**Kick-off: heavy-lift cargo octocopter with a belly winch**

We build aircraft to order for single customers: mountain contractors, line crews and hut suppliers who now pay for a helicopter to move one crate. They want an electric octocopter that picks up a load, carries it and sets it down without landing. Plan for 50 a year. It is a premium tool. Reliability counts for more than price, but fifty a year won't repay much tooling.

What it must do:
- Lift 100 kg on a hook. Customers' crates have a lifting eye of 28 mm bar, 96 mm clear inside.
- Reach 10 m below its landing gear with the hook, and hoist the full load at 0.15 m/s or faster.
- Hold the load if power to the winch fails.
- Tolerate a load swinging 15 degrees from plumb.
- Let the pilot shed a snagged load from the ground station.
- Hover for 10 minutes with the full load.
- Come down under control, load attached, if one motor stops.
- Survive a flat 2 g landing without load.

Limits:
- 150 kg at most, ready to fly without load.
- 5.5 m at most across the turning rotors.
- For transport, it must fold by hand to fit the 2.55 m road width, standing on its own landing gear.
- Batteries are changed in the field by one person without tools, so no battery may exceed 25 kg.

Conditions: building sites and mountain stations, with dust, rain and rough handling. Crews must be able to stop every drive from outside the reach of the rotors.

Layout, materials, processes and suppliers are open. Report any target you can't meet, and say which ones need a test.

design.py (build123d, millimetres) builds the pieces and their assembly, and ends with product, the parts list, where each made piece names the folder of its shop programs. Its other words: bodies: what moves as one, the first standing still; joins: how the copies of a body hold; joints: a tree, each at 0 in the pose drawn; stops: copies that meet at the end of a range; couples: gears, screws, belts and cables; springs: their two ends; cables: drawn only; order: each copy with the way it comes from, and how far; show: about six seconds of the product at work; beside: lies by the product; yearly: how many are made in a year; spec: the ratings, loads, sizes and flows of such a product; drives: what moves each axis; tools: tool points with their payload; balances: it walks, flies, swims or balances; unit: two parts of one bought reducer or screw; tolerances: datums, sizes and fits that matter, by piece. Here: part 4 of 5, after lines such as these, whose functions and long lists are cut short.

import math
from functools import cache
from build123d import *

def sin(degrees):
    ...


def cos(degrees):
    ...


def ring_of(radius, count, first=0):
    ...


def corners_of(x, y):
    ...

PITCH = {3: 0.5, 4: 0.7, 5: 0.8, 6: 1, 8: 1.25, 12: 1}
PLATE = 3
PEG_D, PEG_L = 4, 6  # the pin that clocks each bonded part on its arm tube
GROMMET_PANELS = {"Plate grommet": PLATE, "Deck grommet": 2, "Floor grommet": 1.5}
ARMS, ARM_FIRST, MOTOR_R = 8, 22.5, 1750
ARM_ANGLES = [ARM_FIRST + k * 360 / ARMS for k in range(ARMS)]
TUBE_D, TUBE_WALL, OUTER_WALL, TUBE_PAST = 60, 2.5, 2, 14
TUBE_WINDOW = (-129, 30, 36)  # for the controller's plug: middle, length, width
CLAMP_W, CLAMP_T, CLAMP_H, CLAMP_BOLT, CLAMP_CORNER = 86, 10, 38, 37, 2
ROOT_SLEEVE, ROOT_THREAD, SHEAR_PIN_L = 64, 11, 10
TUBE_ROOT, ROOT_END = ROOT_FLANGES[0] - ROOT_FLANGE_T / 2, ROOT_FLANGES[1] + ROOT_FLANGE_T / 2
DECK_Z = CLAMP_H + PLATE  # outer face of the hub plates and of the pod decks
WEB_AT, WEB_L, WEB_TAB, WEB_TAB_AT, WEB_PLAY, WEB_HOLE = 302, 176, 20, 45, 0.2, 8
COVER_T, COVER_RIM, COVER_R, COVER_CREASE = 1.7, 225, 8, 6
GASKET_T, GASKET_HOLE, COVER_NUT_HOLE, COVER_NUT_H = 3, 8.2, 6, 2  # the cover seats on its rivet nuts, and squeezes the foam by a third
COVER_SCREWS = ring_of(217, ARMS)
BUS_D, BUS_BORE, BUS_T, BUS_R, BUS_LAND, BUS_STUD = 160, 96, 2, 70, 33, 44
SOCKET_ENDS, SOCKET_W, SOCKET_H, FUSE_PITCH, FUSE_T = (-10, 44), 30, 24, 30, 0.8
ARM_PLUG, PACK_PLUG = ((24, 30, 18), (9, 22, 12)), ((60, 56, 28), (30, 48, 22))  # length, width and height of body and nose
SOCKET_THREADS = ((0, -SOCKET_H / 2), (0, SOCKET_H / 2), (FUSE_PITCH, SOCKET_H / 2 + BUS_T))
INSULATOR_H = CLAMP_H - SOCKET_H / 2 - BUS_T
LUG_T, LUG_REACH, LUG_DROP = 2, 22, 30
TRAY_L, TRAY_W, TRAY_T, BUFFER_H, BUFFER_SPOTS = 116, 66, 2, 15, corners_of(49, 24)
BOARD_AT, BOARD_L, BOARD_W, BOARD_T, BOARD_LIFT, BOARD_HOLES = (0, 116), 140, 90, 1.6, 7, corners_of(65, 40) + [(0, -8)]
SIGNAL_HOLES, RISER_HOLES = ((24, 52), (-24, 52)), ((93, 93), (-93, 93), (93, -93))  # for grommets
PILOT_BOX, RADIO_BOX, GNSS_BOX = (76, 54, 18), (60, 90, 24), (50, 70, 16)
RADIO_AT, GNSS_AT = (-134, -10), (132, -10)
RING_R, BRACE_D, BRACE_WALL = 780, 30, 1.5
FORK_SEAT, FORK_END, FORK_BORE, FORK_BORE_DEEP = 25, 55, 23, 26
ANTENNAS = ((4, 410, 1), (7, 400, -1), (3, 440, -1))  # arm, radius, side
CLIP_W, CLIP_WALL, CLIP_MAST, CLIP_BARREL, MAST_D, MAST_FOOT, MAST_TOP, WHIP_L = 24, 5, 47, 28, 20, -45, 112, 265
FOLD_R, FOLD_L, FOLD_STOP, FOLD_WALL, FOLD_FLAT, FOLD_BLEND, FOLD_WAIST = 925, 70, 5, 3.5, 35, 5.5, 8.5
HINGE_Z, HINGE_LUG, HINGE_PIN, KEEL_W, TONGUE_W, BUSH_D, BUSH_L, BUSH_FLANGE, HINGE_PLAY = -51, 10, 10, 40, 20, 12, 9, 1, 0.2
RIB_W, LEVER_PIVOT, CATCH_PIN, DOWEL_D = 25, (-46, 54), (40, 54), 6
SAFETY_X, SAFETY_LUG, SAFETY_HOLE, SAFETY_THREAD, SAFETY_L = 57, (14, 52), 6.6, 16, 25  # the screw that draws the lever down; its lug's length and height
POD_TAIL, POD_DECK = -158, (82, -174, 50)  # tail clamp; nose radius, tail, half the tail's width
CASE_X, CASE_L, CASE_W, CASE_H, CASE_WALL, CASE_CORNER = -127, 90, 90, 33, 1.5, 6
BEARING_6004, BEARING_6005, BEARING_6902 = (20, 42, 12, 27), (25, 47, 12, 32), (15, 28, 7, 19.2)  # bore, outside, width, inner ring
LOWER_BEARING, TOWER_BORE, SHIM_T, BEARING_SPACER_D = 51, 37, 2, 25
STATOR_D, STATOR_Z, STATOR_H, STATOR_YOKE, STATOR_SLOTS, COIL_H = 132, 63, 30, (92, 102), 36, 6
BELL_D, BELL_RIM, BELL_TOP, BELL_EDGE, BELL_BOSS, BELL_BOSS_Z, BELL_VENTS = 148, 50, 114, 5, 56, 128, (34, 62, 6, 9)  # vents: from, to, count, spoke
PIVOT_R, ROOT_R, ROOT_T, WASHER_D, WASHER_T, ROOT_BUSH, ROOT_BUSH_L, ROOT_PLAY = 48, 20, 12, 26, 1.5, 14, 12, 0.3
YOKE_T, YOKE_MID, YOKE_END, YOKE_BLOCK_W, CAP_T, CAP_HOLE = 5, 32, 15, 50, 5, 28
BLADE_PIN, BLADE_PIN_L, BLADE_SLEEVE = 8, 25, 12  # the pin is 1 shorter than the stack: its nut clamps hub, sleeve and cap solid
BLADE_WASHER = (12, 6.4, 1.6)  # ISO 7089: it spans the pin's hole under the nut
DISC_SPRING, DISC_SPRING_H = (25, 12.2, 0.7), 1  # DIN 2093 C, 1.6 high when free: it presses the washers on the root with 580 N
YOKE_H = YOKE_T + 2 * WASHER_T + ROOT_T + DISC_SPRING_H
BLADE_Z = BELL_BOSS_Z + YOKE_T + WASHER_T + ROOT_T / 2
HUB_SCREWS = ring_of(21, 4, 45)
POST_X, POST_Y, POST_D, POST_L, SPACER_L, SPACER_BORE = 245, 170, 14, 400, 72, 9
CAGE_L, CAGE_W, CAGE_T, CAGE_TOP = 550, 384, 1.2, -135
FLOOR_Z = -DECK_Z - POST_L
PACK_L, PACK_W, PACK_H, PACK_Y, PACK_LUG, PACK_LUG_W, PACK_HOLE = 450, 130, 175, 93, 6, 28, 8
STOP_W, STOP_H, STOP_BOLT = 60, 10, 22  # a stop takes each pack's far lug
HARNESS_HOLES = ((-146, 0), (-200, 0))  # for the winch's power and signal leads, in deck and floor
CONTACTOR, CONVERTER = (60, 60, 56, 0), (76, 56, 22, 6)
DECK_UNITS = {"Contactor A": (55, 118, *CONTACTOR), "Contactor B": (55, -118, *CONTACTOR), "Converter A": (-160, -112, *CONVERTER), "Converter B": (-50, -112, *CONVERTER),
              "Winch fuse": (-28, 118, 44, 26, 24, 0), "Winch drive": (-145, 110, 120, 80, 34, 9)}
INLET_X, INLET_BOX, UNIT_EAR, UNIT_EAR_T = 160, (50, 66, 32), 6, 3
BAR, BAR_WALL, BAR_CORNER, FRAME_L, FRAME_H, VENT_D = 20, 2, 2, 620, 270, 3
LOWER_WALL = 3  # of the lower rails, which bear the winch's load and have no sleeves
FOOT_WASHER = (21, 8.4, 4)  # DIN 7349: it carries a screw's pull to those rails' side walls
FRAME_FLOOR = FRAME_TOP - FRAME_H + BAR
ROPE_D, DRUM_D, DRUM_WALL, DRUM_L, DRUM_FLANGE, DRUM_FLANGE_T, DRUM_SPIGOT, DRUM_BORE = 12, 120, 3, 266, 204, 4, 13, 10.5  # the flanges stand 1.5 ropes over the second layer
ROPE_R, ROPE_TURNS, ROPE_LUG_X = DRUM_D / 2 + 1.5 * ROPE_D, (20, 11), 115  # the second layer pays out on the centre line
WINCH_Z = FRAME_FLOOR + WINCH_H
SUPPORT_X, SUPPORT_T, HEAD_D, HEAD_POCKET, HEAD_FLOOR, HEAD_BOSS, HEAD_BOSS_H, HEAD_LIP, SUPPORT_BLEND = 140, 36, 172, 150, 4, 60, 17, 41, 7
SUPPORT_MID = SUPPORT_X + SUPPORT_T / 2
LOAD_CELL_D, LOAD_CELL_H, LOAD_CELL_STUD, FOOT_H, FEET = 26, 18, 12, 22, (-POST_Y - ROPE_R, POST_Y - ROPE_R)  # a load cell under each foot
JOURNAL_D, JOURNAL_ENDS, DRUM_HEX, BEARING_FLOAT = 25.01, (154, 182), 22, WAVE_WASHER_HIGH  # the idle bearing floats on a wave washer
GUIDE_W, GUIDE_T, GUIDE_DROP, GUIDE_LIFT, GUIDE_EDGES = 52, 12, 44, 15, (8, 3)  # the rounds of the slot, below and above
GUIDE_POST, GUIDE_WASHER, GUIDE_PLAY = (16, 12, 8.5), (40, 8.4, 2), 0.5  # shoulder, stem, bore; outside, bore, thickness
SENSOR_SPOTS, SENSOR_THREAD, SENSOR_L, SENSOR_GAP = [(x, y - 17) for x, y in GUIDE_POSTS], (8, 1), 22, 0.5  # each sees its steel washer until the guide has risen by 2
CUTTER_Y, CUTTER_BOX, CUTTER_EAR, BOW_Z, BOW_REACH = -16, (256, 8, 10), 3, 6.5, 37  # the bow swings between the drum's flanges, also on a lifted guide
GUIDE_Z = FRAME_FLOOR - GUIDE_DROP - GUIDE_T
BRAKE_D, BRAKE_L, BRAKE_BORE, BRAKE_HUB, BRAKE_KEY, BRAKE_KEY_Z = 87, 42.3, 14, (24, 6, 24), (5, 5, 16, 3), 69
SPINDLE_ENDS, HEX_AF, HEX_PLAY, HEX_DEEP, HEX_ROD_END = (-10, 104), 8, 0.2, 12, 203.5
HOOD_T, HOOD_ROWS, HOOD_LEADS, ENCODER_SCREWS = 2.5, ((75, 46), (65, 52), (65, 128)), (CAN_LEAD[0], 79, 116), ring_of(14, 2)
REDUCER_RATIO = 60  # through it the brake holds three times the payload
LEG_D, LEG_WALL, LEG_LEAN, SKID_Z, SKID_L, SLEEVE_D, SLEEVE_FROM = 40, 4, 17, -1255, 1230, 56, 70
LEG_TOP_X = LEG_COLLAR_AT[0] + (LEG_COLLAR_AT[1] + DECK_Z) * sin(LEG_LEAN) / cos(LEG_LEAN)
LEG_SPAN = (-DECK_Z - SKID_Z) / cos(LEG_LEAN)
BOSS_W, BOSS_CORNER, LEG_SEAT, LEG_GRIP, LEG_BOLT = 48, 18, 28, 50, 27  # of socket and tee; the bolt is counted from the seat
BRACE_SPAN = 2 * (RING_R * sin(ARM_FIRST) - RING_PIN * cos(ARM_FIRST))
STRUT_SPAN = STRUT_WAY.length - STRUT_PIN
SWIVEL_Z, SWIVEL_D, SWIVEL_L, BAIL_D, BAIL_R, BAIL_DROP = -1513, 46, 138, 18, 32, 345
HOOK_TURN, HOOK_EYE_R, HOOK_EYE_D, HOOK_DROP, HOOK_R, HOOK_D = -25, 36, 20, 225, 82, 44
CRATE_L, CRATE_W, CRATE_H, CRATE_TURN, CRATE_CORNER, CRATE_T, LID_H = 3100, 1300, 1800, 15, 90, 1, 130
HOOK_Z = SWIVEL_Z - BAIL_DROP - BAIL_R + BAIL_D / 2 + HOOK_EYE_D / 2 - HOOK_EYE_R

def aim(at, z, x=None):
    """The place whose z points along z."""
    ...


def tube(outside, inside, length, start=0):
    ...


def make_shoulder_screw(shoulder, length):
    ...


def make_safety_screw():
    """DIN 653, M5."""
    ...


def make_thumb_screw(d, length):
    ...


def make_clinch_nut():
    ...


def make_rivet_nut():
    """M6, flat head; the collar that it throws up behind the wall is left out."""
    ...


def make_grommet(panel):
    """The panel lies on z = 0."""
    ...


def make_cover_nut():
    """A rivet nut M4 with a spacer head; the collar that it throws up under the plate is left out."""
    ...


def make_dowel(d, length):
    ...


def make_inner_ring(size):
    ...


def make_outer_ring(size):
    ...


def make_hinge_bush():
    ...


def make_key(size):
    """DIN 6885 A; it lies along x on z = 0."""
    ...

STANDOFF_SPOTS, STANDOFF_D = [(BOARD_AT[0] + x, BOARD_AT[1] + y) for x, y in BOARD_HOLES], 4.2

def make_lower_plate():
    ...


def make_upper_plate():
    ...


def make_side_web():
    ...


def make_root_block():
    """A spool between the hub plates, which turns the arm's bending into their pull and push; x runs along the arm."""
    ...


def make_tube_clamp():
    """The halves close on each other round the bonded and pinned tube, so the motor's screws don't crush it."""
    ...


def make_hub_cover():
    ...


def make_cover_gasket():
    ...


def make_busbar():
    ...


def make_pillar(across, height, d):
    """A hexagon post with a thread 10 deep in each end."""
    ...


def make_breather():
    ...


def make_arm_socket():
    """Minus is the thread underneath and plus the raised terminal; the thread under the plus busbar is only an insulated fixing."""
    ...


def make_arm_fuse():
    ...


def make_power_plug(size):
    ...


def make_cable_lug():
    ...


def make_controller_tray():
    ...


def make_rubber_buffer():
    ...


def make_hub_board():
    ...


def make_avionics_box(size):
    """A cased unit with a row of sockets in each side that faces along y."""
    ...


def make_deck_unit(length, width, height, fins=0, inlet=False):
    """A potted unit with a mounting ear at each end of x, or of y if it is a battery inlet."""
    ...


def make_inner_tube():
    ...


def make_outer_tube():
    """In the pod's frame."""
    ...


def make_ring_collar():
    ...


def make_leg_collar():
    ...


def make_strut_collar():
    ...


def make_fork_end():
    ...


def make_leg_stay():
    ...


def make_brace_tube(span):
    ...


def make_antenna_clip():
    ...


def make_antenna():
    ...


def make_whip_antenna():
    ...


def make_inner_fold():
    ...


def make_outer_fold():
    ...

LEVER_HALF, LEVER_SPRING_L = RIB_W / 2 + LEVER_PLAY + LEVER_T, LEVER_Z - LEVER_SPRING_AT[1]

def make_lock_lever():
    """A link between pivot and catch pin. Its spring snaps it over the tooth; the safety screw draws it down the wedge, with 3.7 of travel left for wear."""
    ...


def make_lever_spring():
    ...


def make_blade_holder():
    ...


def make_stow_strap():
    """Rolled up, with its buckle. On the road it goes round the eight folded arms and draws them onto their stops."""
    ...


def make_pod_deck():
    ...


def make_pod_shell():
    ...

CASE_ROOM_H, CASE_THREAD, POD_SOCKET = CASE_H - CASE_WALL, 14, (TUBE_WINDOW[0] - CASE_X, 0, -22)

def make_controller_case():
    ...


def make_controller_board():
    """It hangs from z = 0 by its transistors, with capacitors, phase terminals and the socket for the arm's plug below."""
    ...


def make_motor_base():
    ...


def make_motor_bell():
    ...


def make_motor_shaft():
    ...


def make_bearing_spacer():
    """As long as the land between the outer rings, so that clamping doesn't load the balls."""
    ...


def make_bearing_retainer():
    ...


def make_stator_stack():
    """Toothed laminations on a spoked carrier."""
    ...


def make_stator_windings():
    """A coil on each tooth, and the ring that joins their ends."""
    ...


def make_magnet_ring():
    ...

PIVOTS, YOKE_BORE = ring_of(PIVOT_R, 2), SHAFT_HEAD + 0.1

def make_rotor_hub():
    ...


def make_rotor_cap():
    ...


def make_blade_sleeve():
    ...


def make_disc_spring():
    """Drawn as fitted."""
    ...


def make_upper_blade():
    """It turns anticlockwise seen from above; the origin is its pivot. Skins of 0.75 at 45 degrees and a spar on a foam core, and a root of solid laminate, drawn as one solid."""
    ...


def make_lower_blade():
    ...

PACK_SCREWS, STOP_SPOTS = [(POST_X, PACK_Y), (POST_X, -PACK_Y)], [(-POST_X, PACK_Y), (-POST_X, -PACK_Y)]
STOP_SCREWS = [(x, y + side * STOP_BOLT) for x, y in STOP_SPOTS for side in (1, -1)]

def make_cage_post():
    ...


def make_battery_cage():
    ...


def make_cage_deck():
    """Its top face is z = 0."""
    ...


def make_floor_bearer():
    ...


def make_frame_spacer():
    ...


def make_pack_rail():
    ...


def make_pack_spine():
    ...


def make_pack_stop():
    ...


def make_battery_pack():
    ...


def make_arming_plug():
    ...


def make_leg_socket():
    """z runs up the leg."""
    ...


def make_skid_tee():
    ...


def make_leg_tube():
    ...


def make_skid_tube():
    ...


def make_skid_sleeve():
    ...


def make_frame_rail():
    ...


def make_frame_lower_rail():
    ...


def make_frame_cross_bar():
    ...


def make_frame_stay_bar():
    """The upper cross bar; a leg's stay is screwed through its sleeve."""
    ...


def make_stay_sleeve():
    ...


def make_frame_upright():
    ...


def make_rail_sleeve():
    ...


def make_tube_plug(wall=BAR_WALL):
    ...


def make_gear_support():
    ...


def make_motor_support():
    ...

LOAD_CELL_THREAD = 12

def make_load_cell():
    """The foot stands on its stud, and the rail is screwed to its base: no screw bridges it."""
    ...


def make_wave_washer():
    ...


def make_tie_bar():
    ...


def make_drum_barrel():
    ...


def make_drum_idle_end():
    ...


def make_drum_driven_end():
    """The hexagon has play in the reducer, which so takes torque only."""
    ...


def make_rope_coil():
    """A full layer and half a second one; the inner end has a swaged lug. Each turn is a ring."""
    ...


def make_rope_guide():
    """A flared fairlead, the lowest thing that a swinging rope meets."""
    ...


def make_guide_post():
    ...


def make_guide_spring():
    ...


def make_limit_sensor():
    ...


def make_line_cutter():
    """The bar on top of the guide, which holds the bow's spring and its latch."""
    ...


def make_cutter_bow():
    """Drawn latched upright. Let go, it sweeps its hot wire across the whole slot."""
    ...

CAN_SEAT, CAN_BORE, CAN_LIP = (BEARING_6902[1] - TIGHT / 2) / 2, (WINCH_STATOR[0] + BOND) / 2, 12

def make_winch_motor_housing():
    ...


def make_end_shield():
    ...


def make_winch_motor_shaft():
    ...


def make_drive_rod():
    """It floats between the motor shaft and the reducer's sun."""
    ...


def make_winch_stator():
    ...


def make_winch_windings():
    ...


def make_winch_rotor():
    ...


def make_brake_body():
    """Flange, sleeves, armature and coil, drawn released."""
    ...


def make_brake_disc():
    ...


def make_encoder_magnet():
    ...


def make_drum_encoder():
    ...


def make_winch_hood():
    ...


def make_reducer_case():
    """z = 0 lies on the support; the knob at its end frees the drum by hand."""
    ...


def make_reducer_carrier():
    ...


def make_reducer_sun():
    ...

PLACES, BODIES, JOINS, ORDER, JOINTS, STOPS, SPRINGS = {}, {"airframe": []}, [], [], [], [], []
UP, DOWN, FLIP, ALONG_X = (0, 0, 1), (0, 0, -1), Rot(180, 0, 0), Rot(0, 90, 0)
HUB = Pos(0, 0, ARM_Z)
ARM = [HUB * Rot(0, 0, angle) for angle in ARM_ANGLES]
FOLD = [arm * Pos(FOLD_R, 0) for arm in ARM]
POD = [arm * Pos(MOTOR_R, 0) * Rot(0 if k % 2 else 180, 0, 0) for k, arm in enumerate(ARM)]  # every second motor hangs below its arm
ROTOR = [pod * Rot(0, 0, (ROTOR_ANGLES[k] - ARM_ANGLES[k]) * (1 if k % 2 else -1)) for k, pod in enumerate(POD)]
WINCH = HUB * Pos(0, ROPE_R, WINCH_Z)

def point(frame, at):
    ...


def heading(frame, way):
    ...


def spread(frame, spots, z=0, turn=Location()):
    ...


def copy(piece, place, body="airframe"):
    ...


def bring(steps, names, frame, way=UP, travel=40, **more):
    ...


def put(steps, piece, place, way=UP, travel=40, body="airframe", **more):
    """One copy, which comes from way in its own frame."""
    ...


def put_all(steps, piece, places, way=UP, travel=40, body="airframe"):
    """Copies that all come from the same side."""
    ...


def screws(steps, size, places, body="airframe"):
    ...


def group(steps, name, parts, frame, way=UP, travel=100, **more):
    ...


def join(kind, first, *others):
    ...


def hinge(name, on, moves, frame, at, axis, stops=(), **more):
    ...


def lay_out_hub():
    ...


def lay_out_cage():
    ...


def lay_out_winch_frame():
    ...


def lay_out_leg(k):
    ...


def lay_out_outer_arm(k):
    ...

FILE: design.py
def lay_out_rotor(k):
    steps, frame, rotor, upper = [], ROTOR[k], f"rotor {k + 1}", k % 2
    hub = put(steps, "Rotor hub", frame * Pos(0, 0, BELL_BOSS_Z), body=rotor)
    for j in range(2):
        name, pivot, parts = f"blade {k + 1}{'ab'[j]}", frame * Rot(0, 0, 180 * j) * Pos(PIVOT_R, 0, BLADE_Z), []
        for piece in ("Blade sleeve", "Friction washer"):
            put(steps, piece, pivot * Pos(0, 0, -ROOT_T / 2 - WASHER_T), body=rotor)
        blade = put(parts, "Upper blade" if upper else "Lower blade", pivot if upper else pivot * FLIP, body=name)
        join("glue", blade, put(parts, "Root bush", pivot * Pos(0, 0, -ROOT_BUSH_L / 2), body=name))  # shut in between the washers
        group(steps, name, parts, pivot)
        washer = put(steps, "Friction washer", pivot * Pos(0, 0, ROOT_T / 2), body=rotor)
        put(steps, "Disc spring", pivot * Pos(0, 0, ROOT_T / 2 + WASHER_T), body=rotor)
        hinge(name, rotor, name, pivot, (0, 0, 0), UP, [(value, [blade, hub]) for value in (-BLADE_FOLD, BLADE_FOLD)], range=[-BLADE_FOLD, BLADE_FOLD], holds_by=[washer, blade])
    put(steps, "Rotor cap", frame * Pos(0, 0, BELL_BOSS_Z + YOKE_H), body=rotor)
    put_all(steps, "Blade pin", spread(frame, PIVOTS, BELL_BOSS_Z + YOKE_H + CAP_T - BLADE_PIN_L), travel=45, body=rotor)
    put_all(steps, "Blade washer", spread(frame, PIVOTS, BELL_BOSS_Z, FLIP), travel=15, body=rotor)
    put_all(steps, "Lock nut M6", spread(frame, PIVOTS, BELL_BOSS_Z - BLADE_WASHER[2], FLIP), travel=15, body=rotor)
    group(ORDER, f"rotor {k + 1}", steps, frame, UP, 60)
    screws(ORDER, "Screw M6x40", spread(frame, HUB_SCREWS, BELL_BOSS_Z + YOKE_H + CAP_T), rotor)


def lay_out_packs_and_cover(inlets):
    put_all(ORDER, "Pack stop", spread(HUB, STOP_SPOTS, FLOOR_Z), (-1, 0, 0), 60)
    for x, y in STOP_SCREWS:
        put(ORDER, "Screw M6x20", HUB * Pos(x, y, FLOOR_Z + STOP_H), path=[[0, 0, 25], [x, 0, 0]])
    put_all(ORDER, "Battery pack", spread(HUB, ring_of(PACK_Y, 2, 90), FLOOR_Z), (1, 0, 0), 600)
    for x, y in PACK_SCREWS:
        put(ORDER, "Pack screw M6x16", HUB * Pos(x, y, FLOOR_Z + PACK_LUG), path=[[0, 0, 20], [x, 0, 0]])
    for inlet, at in zip(inlets, PLACES["Battery inlet"]):
        join("press", inlet, put(ORDER, "Pack plug", at * Pos(INLET_BOX[0] / 2, 0, INLET_BOX[2] / 2), (1, 0, 0), 15))
    put(ORDER, "Cover gasket", HUB * Pos(0, 0, DECK_Z))
    put(ORDER, "Hub cover", HUB * Pos(0, 0, DECK_Z + COVER_NUT_H), travel=80)
    screws(ORDER, "Button screw M4x12", spread(HUB, COVER_SCREWS, DECK_Z + COVER_NUT_H + COVER_T))
    put(ORDER, "Arming plug", HUB * Pos(*ARMING_PLUG), DOWN, body="arming plug")
    hinge("arming plug", "airframe", "arming plug", HUB, ARMING_PLUG, UP, slack=True)


def lay_out_load():
    hook, crate = HUB * Rot(0, 0, HOOK_TURN), Rot(0, 0, CRATE_TURN)
    swivel, eye = hook * Pos(0, 0, SWIVEL_Z) * Rot(0, 0, 90), hook * Pos(0, 0, HOOK_Z)
    unit = [copy("Swivel socket", swivel, "rope end"), copy("Swivel bail", swivel, "hook"), copy("Hook", eye, "hook")]
    bring(ORDER, unit, HUB, DOWN)
    load = [copy("Crate eye", Pos(0, 0, CRATE_H) * Rot(0, 0, HOOK_TURN + 90), "hook"), copy("Crate lid", crate * Pos(0, 0, CRATE_H), "hook"), copy("Crate body", crate, "hook")]
    for k, (x, y) in enumerate(corners_of(CRATE_L / 2 - CRATE_CORNER, CRATE_W / 2 - CRATE_CORNER)):
        load.append(copy("Crate corner", crate * Pos(x, y, CRATE_H) * Rot(0, 0, 90 * k), "hook"))
    load += [copy("Crate handle", crate * aim((side * CRATE_L / 2, 0, 0.62 * CRATE_H), (side, 0, 0), (0, side, 0)), "hook") for side in (1, -1)]
    bring(ORDER, load, HUB, DOWN)
    join("linked", unit[2], load[0])
    JOINTS.append({"name": "hoist", "type": "cord", "on": "guide", "moves": "rope end", "at": point(HUB, ROPE_EXIT), "axis": list(DOWN), "range": list(HOIST)})
    hinge("swivel", "rope end", "hook", swivel, (0, 0, -SWIVEL_L / 2), UP)
    hinge("drum", "airframe", "drum", WINCH, (0, 0, 0), (1, 0, 0), range=[round(v / PAY_OUT) for v in HOIST])
    hinge("winch rotor", "airframe", "winch rotor", WINCH, (0, 0, 0), (1, 0, 0))


def lay_out_road_kit():
    """It stays on the ground in flight, behind the crate."""
    ground = Pos(0, CRATE_L / 2 + 300)
    holders = put_all(ORDER, "Blade holder", spread(ground, [(side * 160 * (k + 1), 0) for k in range(ARMS // 2) for side in (1, -1)]))
    return holders + [put(ORDER, "Stow strap", ground)]


SAFETY_OUT, BLADE_FOLD = 58 * 360, 91
HOOK_GAP = 5  # the drive stops the swivel this far under the guide; if it fails to, the lifted guide cuts it, with 13 of sprung travel left
HOIST = (round(SWIVEL_Z - GUIDE_Z + HOOK_GAP), 11000)
PAY_OUT = math.radians(ROPE_R)  # mm of rope a degree; the first layer gives 15 % less
ROPE_EXIT = (0, 0, GUIDE_Z + GUIDE_T / 2)
ARMING_PLUG = (440, -32, -565)
lay_out_hub()
INLETS = lay_out_cage()
lay_out_winch_frame()
for index in range(2):
    lay_out_leg(index)
for index in range(ARMS):
    lay_out_outer_arm(index)
lay_out_packs_and_cover(INLETS)
for index in range(ARMS):
    lay_out_rotor(index)
lay_out_load()
ROAD_KIT = lay_out_road_kit()


# ---------------------------------------------------------------- cables
CABLES = []


def cable(d, colour, *points):
    """Each point is (frame, place, direction), or the same with its body in front."""
    through = [[p[0] if len(p) == 4 else "airframe", point(p[-3], p[-2]), heading(p[-3], p[-1])] for p in points]
    CABLES.append({"d": d, "finish": colour + " rubber", "through": through})


def lead(d, colour, *points):
    """A cable on the airframe, as (x, y, z, direction) from the hub's centre."""
    cable(d, colour, *[p if len(p) < 4 or isinstance(p[0], str) else (HUB, p[:3], p[3]) for p in points])


EAST, WEST, NORTH, SOUTH = (1, 0, 0), (-1, 0, 0), (0, 1, 0), (0, -1, 0)
BOARD_TOP, MAIN_LEAD = DECK_Z + BOARD_LIFT + BOARD_T, 14
SLACK_WAVE, SLACK_PITCH, SLACK_BENDS = 17, 70, 8  # the leads lie in waves in the inner tube, which give the 55 that folding takes
# plugs on the hub board, from its centre
SIGNAL_PLUGS = [(x, -38) for x in (21, 7, -7, -21, -35, -49, 49, 35)]
BOARD_PLUGS = {"supply A": (-62, 28), "supply B": (-62, 11), "cutter": (-62, -7), "winch": (-62, -24), "radio": (-44, -22), "pilot B": (-16, -22), "pilot A": (16, -22), "receiver": (42, -22),
               "coil A": (62, 29), "coil B": (62, 17), "arming": (61, -3), "pack A": (62, -24), "pack B": (20, -10)}


def board_plug(x, y, way):
    """A lead that rises from its plug and leaves along way."""
    x, y = x + BOARD_AT[0], y + BOARD_AT[1]
    return [(x, y, BOARD_TOP, UP), (x + 14 * way[0], y + 14 * way[1], BOARD_TOP + 16, way)]


def unit_side(name, way, along=0, height=12):
    """A terminal in the side of a unit on the cage's deck."""
    x, y, length, width, *_ = DECK_UNITS[name]
    return x + way[0] * length / 2 + abs(way[1]) * along, y + way[1] * width / 2 + abs(way[0]) * along, CAGE_TOP + height


def back(way):
    return tuple(-v for v in way)


def through_plate(hole, angle):
    """Down through a grommet of the upper plate, on the side of it that angle names."""
    return [(hole[0] + 4.5 * cos(angle), hole[1] + 4.5 * sin(angle), z, DOWN) for z in (DECK_Z + 3, CLAMP_H - 1)]


def wire_arm(k):
    """A harness of two power leads and a signal lead runs through the tubes, plugged at both ends; three phase leads cross the pod. Its braided sleeve is left out."""
    arm, pod, fold, flip = f"arm {k + 1}", POD[k], FOLD[k], 1 if k % 2 else -1
    board, plug, z, plug_l = DECK_Z + CASE_ROOM_H, SIGNAL_PLUGS[k], -SLACK_WAVE, ARM_PLUG[0][0]
    for d, colour, y, x, level in ((8, "red", 6.5, 2, -6), (8, "black", -6.5, 2, -6), (4, "grey", 0, -6, 2)):
        start = [(ARM[k], (BUS_R + SOCKET_ENDS[1] + plug_l, y, 0), EAST), (ARM[k], (TUBE_ROOT, y, 0), EAST)]
        if colour == "grey":
            hole = Vector(*SIGNAL_HOLES[plug[0] < 0], CLAMP_H - 12)  # they cross the hub above the fuses, and leave between the pillars
            way = (Vector(*ring_of(BUS_D / 2, ARMS, ARM_FIRST)[k], hole.Z) - hole).normalized()
            start = [*board_plug(*plug, SOUTH), *through_plate(tuple(hole), ARM_ANGLES[k]), (*(hole + way * 18), tuple(way)), (ARM[k], (BUS_R + FUSE_PITCH, 0, hole.Z), EAST), (ARM[k], (TUBE_ROOT, 0, 14), EAST)]
        slack = [(fold, (-60 - step * SLACK_PITCH, y, SLACK_WAVE * (1 if step % 2 else -1)), EAST) for step in range(SLACK_BENDS, -1, -1)]
        lead(d, colour, *start, *slack, (fold, (-12, y, z), EAST), (arm, fold, (12, y, z), EAST), (arm, fold, (110, y, z), EAST),
             (arm, pod, (POD_TAIL - 20, y * flip, level), EAST), (arm, pod, (TUBE_WINDOW[0] + x, y * flip, board + POD_SOCKET[2] - plug_l), UP))
    for y in (-6, 0, 6):
        lead(5, "black", (arm, pod, (CASE_X + 15, y, board - 10.6), DOWN), (arm, pod, (CASE_X + 33, y, DECK_Z + 3), EAST), (arm, pod, (-75, y, DECK_Z + 3), EAST), (arm, pod, (-57, y, STATOR_Z - COIL_H), UP))


def wire_power():
    """Each pack has its own plug, inlet, contactor, converter and pair of lugs."""
    level, inlet, plug_end = CAGE_TOP + INLET_BOX[2] / 2, INLET_X - INLET_BOX[0] / 2, INLET_X + INLET_BOX[0] / 2 + PACK_PLUG[0][0]
    lug, plus, minus, low = BUS_STUD - LUG_REACH, SOCKET_H / 2 - LUG_DROP, -SOCKET_H / 2 - BUS_T - LUG_DROP, CAGE_TOP + 5
    for side, name in ((1, "Contactor A"), (-1, "Contactor B")):
        for d, colour, y in ((MAIN_LEAD, "red", PACK_Y + MAIN_LEAD), (MAIN_LEAD, "black", PACK_Y - MAIN_LEAD), (3, "grey", PACK_Y)):
            lead(d, colour, (PACK_L / 2, side * y, FLOOR_Z + PACK_H - 25, EAST), (plug_end + 55, side * y, level - 70, UP), (plug_end, side * y, level, WEST))
        lead(MAIN_LEAD, "red", (inlet, side * (PACK_Y + MAIN_LEAD), level, WEST), (*unit_side(name, EAST, -side * 11, INLET_BOX[2] / 2), WEST))
        lead(MAIN_LEAD, "red", (*unit_side(name, (0, -side, 0), -15, 20), (-0.5, -side, 0)), (0, side * lug, plus, UP))
    lead(MAIN_LEAD, "black", (inlet, PACK_Y - MAIN_LEAD, level, WEST), (72, 50, level, (-1, -0.9, 0)), (lug, 0, minus, UP))
    lead(MAIN_LEAD, "black", (inlet, MAIN_LEAD - PACK_Y, level, WEST), (48, -36, level - 5, (-1, 0.55, 0)), (-lug, 0, minus, UP))
    lead(4, "black", (INLET_X + 15, PACK_Y - INLET_BOX[1] / 2, low, SOUTH), (125, 20, low, WEST), (40, -5, low - 6, (-1, -0.3, 0)), (-100, -48, low + 2, (-1, -0.4, 0)), (*unit_side("Converter A", NORTH, 25, 7), SOUTH))
    lead(4, "black", (INLET_X - 15, -PACK_Y - INLET_BOX[1] / 2, low, SOUTH), (105, -165, low, WEST), (0, -165, low, WEST), (*unit_side("Converter B", SOUTH, 20, 7), NORTH))
    lead(4, "red", (*unit_side("Contactor A", WEST, 0, 16), WEST), (*unit_side("Winch fuse", EAST, 0, 16), WEST))
    lead(4, "red", (*unit_side("Winch fuse", WEST, 0, 16), WEST), (*unit_side("Winch drive", EAST, 8, 16), WEST))
    lead(4, "black", (-lug - 8, 0, minus, (-1, 0.5, -2)), (*unit_side("Winch drive", SOUTH, 48, 12), NORTH))


def riser(name, side, angle):
    """From a plug of the hub board down through both plates."""
    way = through_plate(RISER_HOLES[side < 0], angle)
    return [*board_plug(*BOARD_PLUGS[name], (side, 0, 0)), way[0], (*way[0][:2], -DECK_Z - 3, DOWN)]


def wire_avionics():
    down_leg = (sin(LEG_LEAN), 0, -cos(LEG_LEAN))  # the arming lead is tied to the leg, clear of the packs' way out
    on_leg = [(LEG_TOP_X + along * down_leg[0], -LEG_D / 2 - 3, along * down_leg[2] - DECK_Z, down_leg) for along in (220, 400)]
    coil_z, inlet_z = CAGE_TOP + CONTACTOR[2], CAGE_TOP + INLET_BOX[2]
    lead(4, "black", *riser("supply A", -1, 279), (-108, 30, -70, SOUTH), (*unit_side("Converter A", NORTH, 10, 10), (-0.5, -1, -0.3)))
    lead(4, "black", *riser("supply B", -1, 351), (-86, 40, -70, SOUTH), (*unit_side("Converter B", NORTH, -10, 10), SOUTH))
    lead(4, "grey", *riser("winch", -1, 63), (-98, 119, CAGE_TOP + DECK_UNITS["Winch drive"][4], DOWN))
    lead(3, "black", *riser("coil A", 1, 126), (76, 106, coil_z, DOWN))
    lead(3, "black", *riser("coil B", 1, 198), (86, 60, -62, SOUTH), (78, -76, -60, SOUTH), (76, -106, coil_z, DOWN))
    lead(3, "grey", *riser("pack A", 1, 54), (122, PACK_Y, -72, EAST), (INLET_X - 12, PACK_Y, inlet_z, DOWN))
    lead(3, "grey", *riser("pack B", 1, 342), (118, 62, -62, (0.5, -1, 0)), (142, -55, -64, (0.2, -1, 0)), (INLET_X - 12, -PACK_Y, inlet_z, DOWN))
    lead(5, "red", *riser("arming", 1, 270), (132, 20, -78, (0.5, -1, 0)), (190, -50, -82, (1, -0.3, 0)), (290, -46, -125, (0.4, 0.1, -1)), *on_leg, (420, -30, -490, (1, 0, -1)), ("arming plug", HUB, ARMING_PLUG, DOWN))
    for name, x in (("pilot A", 14), ("pilot B", -14)):
        lead(4, "grey", *board_plug(*BOARD_PLUGS[name], SOUTH), (x, PILOT_BOX[1] / 2 - 1, DECK_Z + BUFFER_H + TRAY_T + PILOT_BOX[2] / 2, SOUTH))
    radio, receiver = (RADIO_AT, RADIO_BOX), (GNSS_AT, GNSS_BOX)
    for name, ((x, y), (_, width, height)) in (("radio", radio), ("receiver", receiver)):
        side = 1 if x > 0 else -1
        lead(4, "grey", *board_plug(*BOARD_PLUGS[name], (side, 0, 0)), (x - side * 14, y + width / 2 - 1, DECK_Z + height / 2, SOUTH))
    # antenna, unit, its socket, grommet, height in the web's hole
    for number, ((x, y), (_, width, height)), socket, hole, z in ((0, receiver, -14, 2, 0), (1, receiver, 0, 2, 1.7), (1, radio, 14, 2, -1.7), (2, radio, 0, 1, 0)):
        (k, radius, side), hole = ANTENNAS[number], RISER_HOLES[hole]
        way, gap = (0, math.copysign(1, hole[1]), 0), ARM[k] * Rot(0, 0, side * ARM_FIRST)
        over = [(0, hole[1], DECK_Z + height, EAST)] if x < 0 < hole[0] else []
        under = [(at, -125, CLAMP_H - 10, WEST) for at in (50, -50)] if number == 0 else []
        lead(3, "black", (x + socket, y + way[1] * (width / 2 - 1), DECK_Z + height / 2, way), *over, *through_plate(hole, ARM_ANGLES[k] + side * ARM_FIRST + 15 * z), *under,
             *[(gap, (r, 0, z), EAST) for r in (200, WEB_AT - 6, WEB_AT + 10)], (ARM[k], (radius - MAST_D / 2, side * CLIP_MAST, 2 * z - 32), EAST))


def harness(hole, angle, reach=3.7):
    """Down through the cage, between the packs."""
    x, y = HARNESS_HOLES[hole]
    return [(x + reach * cos(angle), y + reach * sin(angle), z, DOWN) for z in (CAGE_TOP + 3, FLOOR_Z - 6)]


def wire_winch():
    end, cell, rail = -SUPPORT_X - SUPPORT_T, FRAME_FLOOR + LOAD_CELL_H / 2, POST_Y - BAR / 2 - 3
    drive = lambda along, height: (*unit_side("Winch drive", SOUTH, along, height), SOUTH)
    lead(6.5, "black", drive(4, 23), *harness(0, 45), (end - HOOD_LEADS[0], ROPE_R, WINCH_Z + 100, DOWN), (end - HOOD_LEADS[0], ROPE_R, WINCH_Z + CAN_BORE - 2, DOWN))
    lead(4, "black", drive(-16, 20), *harness(0, 165), (end - HOOD_LEADS[1], ROPE_R, WINCH_Z + 100, DOWN), (end - HOOD_LEADS[1], ROPE_R, WINCH_Z + BRAKE_D / 2, DOWN))
    lead(4, "grey", drive(-50, 24), *harness(1, 0, 0), (end - HOOD_LEADS[2], ROPE_R, WINCH_Z + 100, DOWN), (end - HOOD_LEADS[2], ROPE_R, WINCH_Z + 20, DOWN))
    low = GUIDE_Z + GUIDE_T + CUTTER_EAR
    lead(4, "black", *riser("cutter", -1, 207), (-125, 30, -78, (-0.5, -1, -0.3)), *harness(0, 285), (-205, -40, FRAME_FLOOR + 30, DOWN), (-155, -50, low, EAST),
         ("guide", HUB, (-120, CUTTER_Y - CUTTER_BOX[1] / 2, low), NORTH))
    for side in (1, -1):  # the load cells; leads to the far end are tied along the rails
        lead(3, "grey", drive(-42, 14 - 4 * side), *harness(1, side * 60), (-208, side * POST_Y, FRAME_FLOOR + 110, DOWN), (-206, side * POST_Y, FRAME_FLOOR + 45, DOWN),
             (-SUPPORT_MID - LOAD_CELL_D / 2, side * POST_Y, cell, EAST))
        lead(3, "grey", drive(-52, 14 - 4 * side), *harness(1, side * 120), (-232, side * rail, FRAME_FLOOR + 110, DOWN), (-230, side * rail, FRAME_FLOOR + 35, DOWN),
             *[(x, side * rail, FRAME_FLOOR - 6, EAST) for x in (-185, 30)], (80, side * rail, cell, EAST), (120, side * POST_Y, cell, EAST), (SUPPORT_MID - LOAD_CELL_D / 2, side * POST_Y, cell, EAST))
    for (x, y), angle, lane in zip(SENSOR_SPOTS, (180, 0), (-rail, -66)):
        run = [(at, lane, FRAME_FLOOR - 12, EAST) for at in sorted({-SUPPORT_MID - 30, x - 30})]
        lead(3, "grey", drive(-32 - x / 50, 14), *harness(1, angle), (-218, lane, FRAME_FLOOR + 25, DOWN), *run,
             ("guide", HUB, (x, y - 18, GUIDE_Z + SENSOR_L + 14), NORTH), ("guide", HUB, (x, y, GUIDE_Z + SENSOR_GAP + SENSOR_L), DOWN))


for index in range(ARMS):
    wire_arm(index)
wire_power()
wire_avionics()
wire_winch()
CABLES.append({"d": ROPE_D, "finish": "#85887f plastic",
               "through": [[body, point(HUB, at), list(DOWN)] for body, at in (("airframe", (0, 0, WINCH_Z)), ("guide", ROPE_EXIT), ("rope end", (0, 0, SWIVEL_Z)))]})


# ---------------------------------------------------------------- what each piece is
BLACK, ANODISED, GREY, BRIGHT = "#17181a plastic", "#1b1c1e anodised", "#5c5f59 anodised", "#a3a8ab paint"
MADE = {
    ("aluminium 7075-T6", ANODISED): ("Lower plate", "Upper plate", "Root block", "Tube clamp", "Inner fold", "Outer fold", "Pod deck", "Rotor hub", "Rotor cap", "Bearing retainer", "Rope guide"),
    ("aluminium 6061-T6", ANODISED): ("Ring collar", "Leg collar", "Strut collar", "Fork end", "Leg stay", "Motor base", "Motor bell", "Cage post", "Floor bearer", "Frame spacer", "Leg socket", "Skid tee",
                                      "Pack stop", "Rail sleeve", "Stay sleeve"),
    ("aluminium 6061-T6", "#1b1c1e paint"): ("Frame rail", "Frame lower rail", "Frame cross bar", "Frame stay bar", "Frame upright"),
    ("aluminium 6061-T6", "aluminium"): ("Bearing spacer",),
    ("aluminium 6061-T6", GREY): ("Controller case", "Gear support", "Motor support", "Tie bar", "Drum barrel", "Winch motor housing", "End shield"),
    ("aluminium 7075-T6", GREY): ("Drum idle end", "Drum driven end"),
    ("aluminium 7075-T6", "aluminium"): ("Winch motor shaft",),
    ("aluminium 5052-H32", ANODISED): ("Battery cage", "Cage deck", "Lock lever"),
    ("phenolic laminate", BLACK): ("Side web", "Controller tray"),
    ("stainless steel 303", "stainless steel"): ("Motor shaft", "Drive rod", "Guide post", "Blade sleeve"),
    ("spring steel", "zinc steel"): ("Lever spring", "Guide spring"),
    ("copper", "#d8661c paint"): ("Busbar",),  # insulated but for its tinned contacts; the screw heads on it are varnished
    ("ASA", "#2e3033 plastic"): ("Hub cover",),
    ("ASA", BLACK): ("Pod shell",),
    ("acetal (POM)", BLACK): ("Pack rail", "Pack spine"),
    ("PA12", BLACK): ("Antenna clip",),
    ("PA12", "#3c3e3a plastic"): ("Winch hood",),
    ("foam", "black rubber"): ("Cover gasket", "Blade holder"),  # closed-cell EPDM
    ("FR4", "green"): ("Hub board",),
}


def thread(d, start, end, male=False, pitch=None):
    return {"male": male, "d": d, "pitch": pitch or PITCH[d], "from": list(start), "to": list(end)}


def bought(name, material, finish, grams, *threads, **more):
    return {"bought": name, "material": material, "finish": finish, "grams": grams, **({"threads": list(threads)} if threads else {}), **more}


def carbon(d, wall, length):
    return bought(f"carbon fibre tube {d} x {d - 2 * wall:g}, cut to {length:.0f}", "carbon fibre", BLACK, round(math.pi * (d - wall) * wall * length * 1.55e-3))


OUTRUNNER = f"frameless brushless outrunner motor kit {STATOR_D} x {STATOR_H}, 36N42P, 50 KV, 76 V, 18 N m, 34 N m peak"  # each bell is balanced with its magnets
WINCH_MOTOR = "frameless torque motor 85 x 23, bore 51, 2.4 N m, 48 V, Hall sensors"
WINCH_RPM = 2200  # on the packs' 66.6 V; it makes 1600 on 48 V
BRAKE, REDUCER = "spring-applied brake 4 N m, 24 V, bore 14, 87 x 42.3, flange", f"planetary reducer {REDUCER_RATIO}:1, 160 N m, 400 N m emergency stop, hexagon output {DRUM_HEX}, hexagon input {HEX_AF}"
CUTTER = "hot-wire line cutter with sprung bow and latch, 24 V 60 W"
SWIVEL_HOOK, CRATE = "forged aluminium swivel hook with latch and rope socket, 500 kg", "aluminium cargo crate with lid eye, loaded to 100 kg"
BOUGHT = {
    "Inner tube": carbon(TUBE_D, TUBE_WALL, FOLD_R - FOLD_STOP - TUBE_ROOT),
    "Outer tube": carbon(TUBE_D, OUTER_WALL, MOTOR_R + TUBE_PAST - FOLD_R - FOLD_STOP),
    "Brace tube": carbon(BRACE_D, BRACE_WALL, BRACE_SPAN - 2 * FORK_SEAT),
    "Strut tube": carbon(BRACE_D, BRACE_WALL, STRUT_SPAN - 2 * FORK_SEAT),
    "Leg tube": carbon(LEG_D, LEG_WALL, LEG_SPAN - 2 * LEG_SEAT),
    "Skid tube": carbon(LEG_D, LEG_WALL, SKID_L),
    "Stow strap": bought("lashing strap 25 x 7 m with cam buckle", "polyester webbing", "#17181a plastic", 150),
    "Skid sleeve": bought("EVA foam skid sleeve 56 x 40, closed end", "foam", "black rubber", 70),
    "Stator stack": bought(OUTRUNNER, "electrical steel M270-35A", "steel", 864),
    "Stator windings": bought(OUTRUNNER, "copper", "copper", 472),
    "Magnet ring": bought(OUTRUNNER, "steel ring with neodymium magnets", "nickel", 533),
    **{f"{name} blade": bought(f"carbon-epoxy folding propeller blade 58 x 18 in, {hand}, root 12, bore 14, 3000 rpm, in balanced pairs", "carbon fibre", "#45474a plastic", 210)
       for name, hand in (("Upper", "anticlockwise"), ("Lower", "clockwise"))},
    "Controller board": bought("brushless motor controller board, 18S, 100 V, 120 A, 180 A peak, PWM and CAN, keyed socket", "FR4", "green", 150),
    "Arm socket": bought("keyed two-pole busbar socket with fuse base, 100 V 200 A", "PA6-GF30 V0", "#e0b020 plastic", 50,
                         *[thread(5, (x, 0, z), (x, 0, z - math.copysign(10, z))) for x, z in SOCKET_THREADS]),
    "Arm fuse": bought("bolt-down fuse 200 A 80 V, M5, centres 30", "PA6-GF30 V0", BLACK, 4),
    "Power plug": bought("keyed two-pole power plug 100 V 200 A, with signal pins", "PA6-GF30 V0", "#c0281e plastic", 28),
    "Pack plug": bought("keyed two-pole battery plug for 70 mm2, 100 V 350 A, 750 A peak, with data pins", "PA6-GF30 V0", "#c0281e plastic", 160),
    "Insulator": bought("busbar insulator M5 x 24", "PBT-GF30 V0", "#c0281e plastic", 14, thread(5, (0, 0, 0), (0, 0, 10)), thread(5, (0, 0, INSULATOR_H), (0, 0, INSULATOR_H - 10))),
    "Cable lug": bought("right-angle crimp lug 70 mm2, M8", "copper", "tin", 32),
    "Hub pillar": bought("aluminium hexagon standoff M4 x 76, two tapped ends", "aluminium 6061-T6", "aluminium", 17, thread(4, (0, 0, 0), (0, 0, 10)), thread(4, (0, 0, 2 * CLAMP_H), (0, 0, 2 * CLAMP_H - 10))),
    "Breather": bought("self-adhesive membrane vent 24 on a polyester carrier, IP67", "PET", "#e8e8e4 plastic", 0.2),
    "Rubber buffer": bought("rubber buffer mount 15 x 15 M4, two tapped holes", "rubber NR", "black rubber", 7, thread(4, (0, 0, 0), (0, 0, 5)), thread(4, (0, 0, BUFFER_H), (0, 0, BUFFER_H - 5))),
    "Flight controller": bought("flight controller with gyroscopes, accelerometers, barometer, eight PWM outputs, two CAN ports and two supply inputs, 5 V 3 W", "aluminium 6061-T6", "#6f7478 paint", 95),
    "Radio": bought("data and control radio with two stop outputs, cooled through its base, 24 V 8 W", "aluminium 6061-T6", ANODISED, 170),
    "Satellite receiver": bought("satellite receiver with heading from two antennas, 5 V 1 W", "ABS", BLACK, 55),
    "Antenna": bought("mast antenna for satellite and radio bands 20 x 157", "ABS", BLACK, 45, thread(5, (0, 0, MAST_FOOT), (0, 0, MAST_FOOT + 10))),
    "Whip antenna": bought("whip antenna 265, M5 stud", "ABS", BLACK, 25, thread(5, (0, 0, 0), (0, 0, 8), True)),
    "Contactor": bought("sealed DC contactor 500 A, 1000 A peak, 100 V, with precharge, coil 24 V 2 W", "PA6-GF30 V0", "#8b8f92 plastic", 430),
    "Winch fuse": bought("fuse 40 A 80 V in a covered holder", "PA6-GF30 V0", "#8b8f92 plastic", 40),
    "Winch drive": bought("three-phase servo drive 80 V 15 A, 30 A peak, CAN, built-in 24 V 1.5 A and 5 V supplies, brake output, limit and load cell inputs", "aluminium 6061-T6", "#8b8f92 paint", 380),
    "Converter": bought("DC-DC converter 50 to 90 V in, 24 V 4 A out, fused", "aluminium 6061-T6", "#8b8f92 paint", 130),
    "Battery inlet": bought("keyed two-pole anti-spark battery socket 100 V 350 A, 750 A peak, with data pins and a tap fused at 5 A", "PA6-GF30 V0", BLACK, 170),
    "Battery pack": bought("lithium battery pack 18S, 66.6 V, 63 Ah, in a hard case, with fuse 400 A, protection board, thermistor and CAN", "PC-ABS V0", "#3a3c40 plastic", 20000),
    "Arming plug": bought("locking arming plug with three loops and in-line socket, 24 V 5 A", "PA6", BLACK, 20),
    "Winch stator": bought(WINCH_MOTOR, "electrical steel M270-35A", "steel", 291),
    "Winch windings": bought(WINCH_MOTOR, "copper", "copper", 174),
    "Winch rotor": bought(WINCH_MOTOR, "steel ring with neodymium magnets", "nickel", 191),
    "Brake body": bought(BRAKE, "mild steel S235", "zinc steel", 1083),
    "Brake disc": bought(BRAKE, "steel hub, aluminium disc with linings", "blackened steel", 80),
    "Reducer case": bought(REDUCER, "aluminium 6061-T6", GREY, 1100),
    "Reducer carrier": bought(REDUCER, "case-hardening steel 16MnCr5", "steel", 950),
    "Reducer sun": bought(REDUCER, "case-hardening steel 16MnCr5", "steel", 50),
    "Wave washer": bought("wave spring washer for bearing 6204, 46.6 x 39.2 x 0.6, 90 N", "spring steel", "bright steel", 2.349, flexible=True),
    "Brake key": bought("parallel key DIN6885 A 5 x 5 x 16, steel C45", "steel C45", "bright steel", 2.93),
    "Drum encoder": bought("on-axis magnetic encoder 40, multi-turn, 5 V", "PA6-GF30", BLACK, 30, *[thread(3, (x, y, 0), (x, y, -8)) for x, y in ENCODER_SCREWS]),
    "Load cell": bought("tension and compression load cell 26 x 18, M8, 2 kN, 5 V", "stainless steel 304", "stainless steel", 45,
                        thread(8, (0, 0, 0), (0, 0, LOAD_CELL_THREAD)), thread(8, (0, 0, LOAD_CELL_H), (0, 0, LOAD_CELL_H + LOAD_CELL_STUD), True)),
    "Line cutter": bought(CUTTER, "PPS-GF40", BLACK, 32),
    "Cutter bow": bought(CUTTER, "stainless steel 304", "stainless steel", 22),
    "Hook limit sensor": bought("inductive sensor M8 x 1, 24 V, range 2 on steel", "stainless steel 303", "stainless steel", 8, thread(SENSOR_THREAD[0], (0, 0, 0), (0, 0, SENSOR_L), True, SENSOR_THREAD[1])),
    "Guide washer": bought("large washer 8.4 x 40 x 2, steel", "mild steel S235", "zinc steel", 19),
    "Rope": bought("braided polyethylene fibre rope 12 x 15 m with end lug", "HDPE rope", "#85887f plastic", 1150),
    "Tube plug": bought("tube end plug or cap, plug for tube 20 x 20 x 1-2", "HDPE", BLACK, 2),
    "Lower tube plug": bought(f"ribbed end plug for square tube {BAR} x {BAR} x {LOWER_WALL}", "HDPE", BLACK, 2),
    "Foot washer": bought("thick washer 8.4 x 21 x 4, steel, DIN 7349", "mild steel S235", "blackened steel", 9.1),
    "Hinge bush": bought("flanged composite bush 10 x 12 x 9, flange 18", "mild steel strip with sintered bronze and PTFE lining", "tin", 3.4),
    "Root bush": bought("wrapped composite bush 12 x 14 x 12", "mild steel strip with sintered bronze and PTFE lining", "tin", 3.5),
    "Shim ring": bought("shim ring 20 x 28 x 2, steel, DIN 988", "steel C45", "steel", 4.7),
    "Hinge pin": bought("shoulder screw 10 x 40, M8, ISO 7379, 12.9", "alloy steel 12.9", "blackened steel", 39, thread(8, (0, 0, 0), (0, 0, -13), True)),
    "Blade pin": bought("shoulder screw 8 x 25, M6, ISO 7379, 12.9", "alloy steel 12.9", "blackened steel", 17, thread(6, (0, 0, 0), (0, 0, -11), True)),
    "Catch pin": bought("shoulder screw 6 x 30, M5, ISO 7379, 12.9", "alloy steel 12.9", "blackened steel", 10.4, thread(5, (0, 0, 0), (0, 0, -9.5), True)),
    "Disc spring": bought("conical spring washer 25 x 12.2 x 0.7, 1.6 high when free, drawn pressed to 1", "spring steel 51CrV4", "blackened steel", 2.05),
    "Friction washer": bought("nylon washer 12.2 x 26 x 1.5", "PA6", BLACK, 0.7),
    "Safety screw": bought("flat knurled thumb screw DIN 653 M5 x 25", "stainless steel 303", "blackened steel", 13, thread(5, (0, 0, 0), (0, 0, -SAFETY_L), True)),
    "Pack screw M6x16": bought("knurled thumb screw M6 x 16, with collar, head 24 x 15", "stainless steel 303", "stainless steel", 28, thread(6, (0, 0, 0), (0, 0, -16), True)),
    "Swivel socket": bought(SWIVEL_HOOK, "aluminium 7075-T6", BRIGHT, 290),
    "Swivel bail": bought(SWIVEL_HOOK, "aluminium 7075-T6", BRIGHT, 710),
    "Hook": bought(SWIVEL_HOOK, "aluminium 7075-T6", BRIGHT, 1840),
    "Crate body": bought(CRATE, "aluminium 5052-H32", "#8d9294 paint", 74000, prop=True),
    "Crate lid": bought(CRATE, "aluminium 5052-H32", "#98a0a6 paint", 20000, prop=True),
    "Crate corner": bought(CRATE, "aluminium 5052-H32", "#7f8587 paint", 600, prop=True),
    "Crate handle": bought(CRATE, "aluminium 5052-H32", "#6c7173 paint", 900, prop=True),
    "Crate eye": bought(CRATE, "aluminium 5052-H32", BRIGHT, 1800, prop=True),
    **{name: bought(f"rubber grommet for a 20 mm hole, 20 x 15, {panel:g} mm panel", "rubber EPDM", "black rubber", 2, flexible=True) for name, panel in GROMMET_PANELS.items()},
    "Rivet nut": bought("blind rivet nut M6, flat head, sheet 0.5-3, steel", "mild steel S235", "zinc steel", 4.28, thread(6, (0, 0, -7.5), (0, 0, -14))),
    "Cover nut": bought("blind rivet nut M4, spacer head 2, steel", "mild steel S235", "zinc steel", 1.5, thread(4, (0, 0, -4), (0, 0, -9))),
    "Washer": {"bought": "ISO7089 M4"},
    "Blade washer": {"bought": "ISO7089 M6", "finish": "blackened steel"},
    "Clinch nut": {"bought": "CLINCH M4"},
    "Dowel pin": {"bought": f"ISO2338 {DOWEL_D}x{2 * LEVER_HALF:g}"},
    "Shear pin": {"bought": f"ISO2338 {DOWEL_D}x{SHEAR_PIN_L}"},
    "Clocking pin": {"bought": f"ISO2338 {PEG_D}x{PEG_L}"},
    "Tapping screw": {"bought": "TAPPING 2.9x6.5"},
    "Board standoff": {"bought": "STANDOFF M3x10"},
    "Encoder magnet": {"bought": "MAGNET 6x3"},
    **{f"{name} bearing {ring} ring": {"bought": "BEARING " + size} for name, size in (("Motor", "6004"), ("Drum", "6005"), ("Winch motor", "6902")) for ring in ("inner", "outer")},
    **{name: {"bought": f"{standard} {name.split()[-1]}", "finish": "blackened steel"} for name in PLACES
       for kind, standard in (("Screw M", "ISO4762"), ("Button screw M", "ISO7380"), ("Countersunk screw M", "ISO10642"), ("Lock nut M", "ISO10511")) if name.startswith(kind)},
}
PIECES = {name: {"folder": name.lower().replace(" ", "_"), "material": material, "finish": finish} for (material, finish), names in MADE.items() for name in names} | BOUGHT


def placed(name, piece):
    return [place * piece for place in PLACES[name]]


if __name__ == "__main__":
    assembly = Compound(children=[
        *placed("Lower plate", make_lower_plate()),  # Lower plate
        *placed("Cage post", make_cage_post()),  # Cage post
        *placed("Leg socket", make_leg_socket()),  # Leg socket
        *placed("Busbar", make_busbar()),  # Busbar
        *placed("Root block", make_root_block()),  # Root block
        *placed("Ring collar", make_ring_collar()),  # Ring collar

        *placed("Inner fold", make_inner_fold()),  # Inner fold
        *placed("Antenna clip", make_antenna_clip()),  # Antenna clip
        *placed("Side web", make_side_web()),  # Side web
        *placed("Upper plate", make_upper_plate()),  # Upper plate
        *placed("Hub board", make_hub_board()),  # Hub board
        *placed("Controller tray", make_controller_tray()),  # Controller tray
        *placed("Strut collar", make_strut_collar()),  # Strut collar
        *placed("Fork end", make_fork_end()),  # Fork end
        *placed("Cage deck", make_cage_deck()),  # Cage deck
        *placed("Battery cage", make_battery_cage()),  # Battery cage
        *placed("Pack rail", make_pack_rail()),  # Pack rail
        *placed("Pack spine", make_pack_spine()),  # Pack spine
        *placed("Pack stop", make_pack_stop()),  # Pack stop
        *placed("Frame rail", make_frame_rail()),  # Frame rail
        *placed("Frame lower rail", make_frame_lower_rail()),  # Frame lower rail
        *placed("Rail sleeve", make_rail_sleeve()),  # Rail sleeve
        *placed("Frame cross bar", make_frame_cross_bar()),  # Frame cross bar
        *placed("Frame upright", make_frame_upright()),  # Frame upright
        *placed("Frame stay bar", make_frame_stay_bar()),  # Frame stay bar
        *placed("Stay sleeve", make_stay_sleeve()),  # Stay sleeve
        *placed("Drum barrel", make_drum_barrel()),  # Drum barrel
        *placed("Drum idle end", make_drum_idle_end()),  # Drum idle end
        *placed("Drum driven end", make_drum_driven_end()),  # Drum driven end
        *placed("Motor support", make_motor_support()),  # Motor support
        *placed("Gear support", make_gear_support()),  # Gear support
        *placed("Tie bar", make_tie_bar()),  # Tie bar
        *placed("Drive rod", make_drive_rod()),  # Drive rod
        *placed("Winch motor housing", make_winch_motor_housing()),  # Winch motor housing
        *placed("Winch motor shaft", make_winch_motor_shaft()),  # Winch motor shaft
        *placed("End shield", make_end_shield()),  # End shield
        *placed("Winch hood", make_winch_hood()),  # Winch hood
        *placed("Rope guide", make_rope_guide()),  # Rope guide
        *placed("Guide post", make_guide_post()),  # Guide post
        *placed("Guide spring", make_guide_spring()),  # Guide spring
        *placed("Floor bearer", make_floor_bearer()),  # Floor bearer
        *placed("Frame spacer", make_frame_spacer()),  # Frame spacer
        *placed("Leg collar", make_leg_collar()),  # Leg collar
        *placed("Skid tee", make_skid_tee()),  # Skid tee
        *placed("Leg stay", make_leg_stay()),  # Leg stay
        *placed("Outer fold", make_outer_fold()),  # Outer fold
        *placed("Tube clamp", make_tube_clamp()),  # Tube clamp
        *placed("Pod deck", make_pod_deck()),  # Pod deck
        *placed("Motor base", make_motor_base()),  # Motor base
        *placed("Bearing spacer", make_bearing_spacer()),  # Bearing spacer
        *placed("Motor bell", make_motor_bell()),  # Motor bell
        *placed("Motor shaft", make_motor_shaft()),  # Motor shaft
        *placed("Bearing retainer", make_bearing_retainer()),  # Bearing retainer
        *placed("Controller case", make_controller_case()),  # Controller case
        *placed("Pod shell", make_pod_shell()),  # Pod shell
        *placed("Lock lever", make_lock_lever()),  # Lock lever
        *placed("Lever spring", make_lever_spring()),  # Lever spring
        *placed("Cover gasket", make_cover_gasket()),  # Cover gasket
        *placed("Hub cover", make_hub_cover()),  # Hub cover
        *placed("Rotor hub", make_rotor_hub()),  # Rotor hub
        *placed("Blade sleeve", make_blade_sleeve()),  # Blade sleeve
        *placed("Rotor cap", make_rotor_cap()),  # Rotor cap
        *placed("Blade holder", make_blade_holder()),  # Blade holder
        *placed("Stow strap", make_stow_strap()),  # Stow strap
        *placed("Upper blade", make_upper_blade()),  # Upper blade
        *placed("Lower blade", make_lower_blade()),  # Lower blade
        *placed("Plate grommet", make_grommet(GROMMET_PANELS["Plate grommet"])),  # Plate grommet
        *placed("Insulator", make_pillar(17, INSULATOR_H, 5)),  # Insulator
        *placed("Hub pillar", make_pillar(10, 2 * CLAMP_H, 4)),  # Hub pillar
        *placed("Breather", make_breather()),  # Breather
        *placed("Cover nut", make_cover_nut()),  # Cover nut
        *placed("Arm socket", make_arm_socket()),  # Arm socket
        *placed("Cable lug", make_cable_lug()),  # Cable lug
        *placed("Arm fuse", make_arm_fuse()),  # Arm fuse
        *placed("Power plug", make_power_plug(ARM_PLUG)),  # Power plug
        *placed("Pack plug", make_power_plug(PACK_PLUG)),  # Pack plug
        *placed("Inner tube", make_inner_tube()),  # Inner tube
        *placed("Antenna", make_antenna()),  # Antenna
        *placed("Whip antenna", make_whip_antenna()),  # Whip antenna
        *placed("Board standoff", tube(STANDOFF_D, 3, PLATE + BOARD_LIFT)),  # Board standoff
        *placed("Clinch nut", make_clinch_nut()),  # Clinch nut
        *placed("Rubber buffer", make_rubber_buffer()),  # Rubber buffer
        *placed("Washer", tube(9, 4.3, 0.8)),  # Washer
        *placed("Flight controller", make_avionics_box(PILOT_BOX)),  # Flight controller
        *placed("Radio", make_avionics_box(RADIO_BOX)),  # Radio
        *placed("Satellite receiver", make_avionics_box(GNSS_BOX)),  # Satellite receiver
        *placed("Brace tube", make_brace_tube(BRACE_SPAN)),  # Brace tube
        *placed("Deck grommet", make_grommet(GROMMET_PANELS["Deck grommet"])),  # Deck grommet
        *placed("Contactor", make_deck_unit(*CONTACTOR)),  # Contactor
        *placed("Winch fuse", make_deck_unit(*DECK_UNITS["Winch fuse"][2:])),  # Winch fuse
        *placed("Winch drive", make_deck_unit(*DECK_UNITS["Winch drive"][2:])),  # Winch drive
        *placed("Converter", make_deck_unit(*CONVERTER)),  # Converter
        *placed("Battery inlet", make_deck_unit(*INLET_BOX, inlet=True)),  # Battery inlet
        *placed("Floor grommet", make_grommet(GROMMET_PANELS["Floor grommet"])),  # Floor grommet
        *placed("Tube plug", make_tube_plug()),  # Tube plug
        *placed("Lower tube plug", make_tube_plug(LOWER_WALL)),  # Lower tube plug
        *placed("Foot washer", tube(*FOOT_WASHER)),  # Foot washer
        *placed("Load cell", make_load_cell()),  # Load cell
        *placed("Rivet nut", make_rivet_nut()),  # Rivet nut
        *placed("Rope", make_rope_coil()),  # Rope
        *placed("Drum bearing outer ring", make_outer_ring(BEARING_6005)),  # Drum bearing outer ring
        *placed("Drum bearing inner ring", make_inner_ring(BEARING_6005)),  # Drum bearing inner ring
        *placed("Wave washer", make_wave_washer()),  # Wave washer
        *placed("Reducer case", make_reducer_case()),  # Reducer case
        *placed("Reducer carrier", make_reducer_carrier()),  # Reducer carrier
        *placed("Reducer sun", make_reducer_sun()),  # Reducer sun
        *placed("Winch motor bearing outer ring", make_outer_ring(BEARING_6902)),  # Winch motor bearing outer ring
        *placed("Winch motor bearing inner ring", make_inner_ring(BEARING_6902)),  # Winch motor bearing inner ring
        *placed("Winch stator", make_winch_stator()),  # Winch stator
        *placed("Winch windings", make_winch_windings()),  # Winch windings
        *placed("Winch rotor", make_winch_rotor()),  # Winch rotor
        *placed("Encoder magnet", make_encoder_magnet()),  # Encoder magnet
        *placed("Brake key", make_key(BRAKE_KEY)),  # Brake key
        *placed("Brake body", make_brake_body()),  # Brake body
        *placed("Brake disc", make_brake_disc()),  # Brake disc
        *placed("Drum encoder", make_drum_encoder()),  # Drum encoder
        *placed("Guide washer", tube(*GUIDE_WASHER)),  # Guide washer
        *placed("Line cutter", make_line_cutter()),  # Line cutter
        *placed("Cutter bow", make_cutter_bow()),  # Cutter bow
        *placed("Hook limit sensor", make_limit_sensor()),  # Hook limit sensor
        *placed("Leg tube", make_leg_tube()),  # Leg tube
        *placed("Skid tube", make_skid_tube()),  # Skid tube
        *placed("Skid sleeve", make_skid_sleeve()),  # Skid sleeve
        *placed("Strut tube", make_brace_tube(STRUT_SPAN)),  # Strut tube
        *placed("Outer tube", make_outer_tube()),  # Outer tube
        *placed("Dowel pin", make_dowel(DOWEL_D, 2 * LEVER_HALF)),  # Dowel pin
        *placed("Shear pin", make_dowel(DOWEL_D, SHEAR_PIN_L)),  # Shear pin
        *placed("Clocking pin", make_dowel(PEG_D, PEG_L)),  # Clocking pin
        *placed("Hinge bush", make_hinge_bush()),  # Hinge bush
        *placed("Motor bearing outer ring", make_outer_ring(BEARING_6004)),  # Motor bearing outer ring
        *placed("Motor bearing inner ring", make_inner_ring(BEARING_6004)),  # Motor bearing inner ring
        *placed("Stator stack", make_stator_stack()),  # Stator stack
        *placed("Stator windings", make_stator_windings()),  # Stator windings
        *placed("Magnet ring", make_magnet_ring()),  # Magnet ring
        *placed("Shim ring", tube(28, 20.05, SHIM_T)),  # Shim ring
        *placed("Controller board", make_controller_board()),  # Controller board
        *placed("Hinge pin", make_shoulder_screw(HINGE_PIN, KEEL_W)),  # Hinge pin
        *placed("Catch pin", make_shoulder_screw(DOWEL_D, 2 * LEVER_HALF)),  # Catch pin
        *placed("Safety screw", make_safety_screw()),  # Safety screw
        *placed("Battery pack", make_battery_pack()),  # Battery pack
        *placed("Pack screw M6x16", make_thumb_screw(6, 16)),  # Pack screw M6x16
        *placed("Arming plug", make_arming_plug()),  # Arming plug
        *placed("Friction washer", tube(WASHER_D, DISC_SPRING[1], WASHER_T)),  # Friction washer
        *placed("Disc spring", make_disc_spring()),  # Disc spring
        *placed("Root bush", tube(ROOT_BUSH, BLADE_SLEEVE + 0.04, ROOT_BUSH_L)),  # Root bush
        *placed("Blade pin", make_shoulder_screw(BLADE_PIN, BLADE_PIN_L)),  # Blade pin
        *placed("Blade washer", tube(*BLADE_WASHER)),  # Blade washer
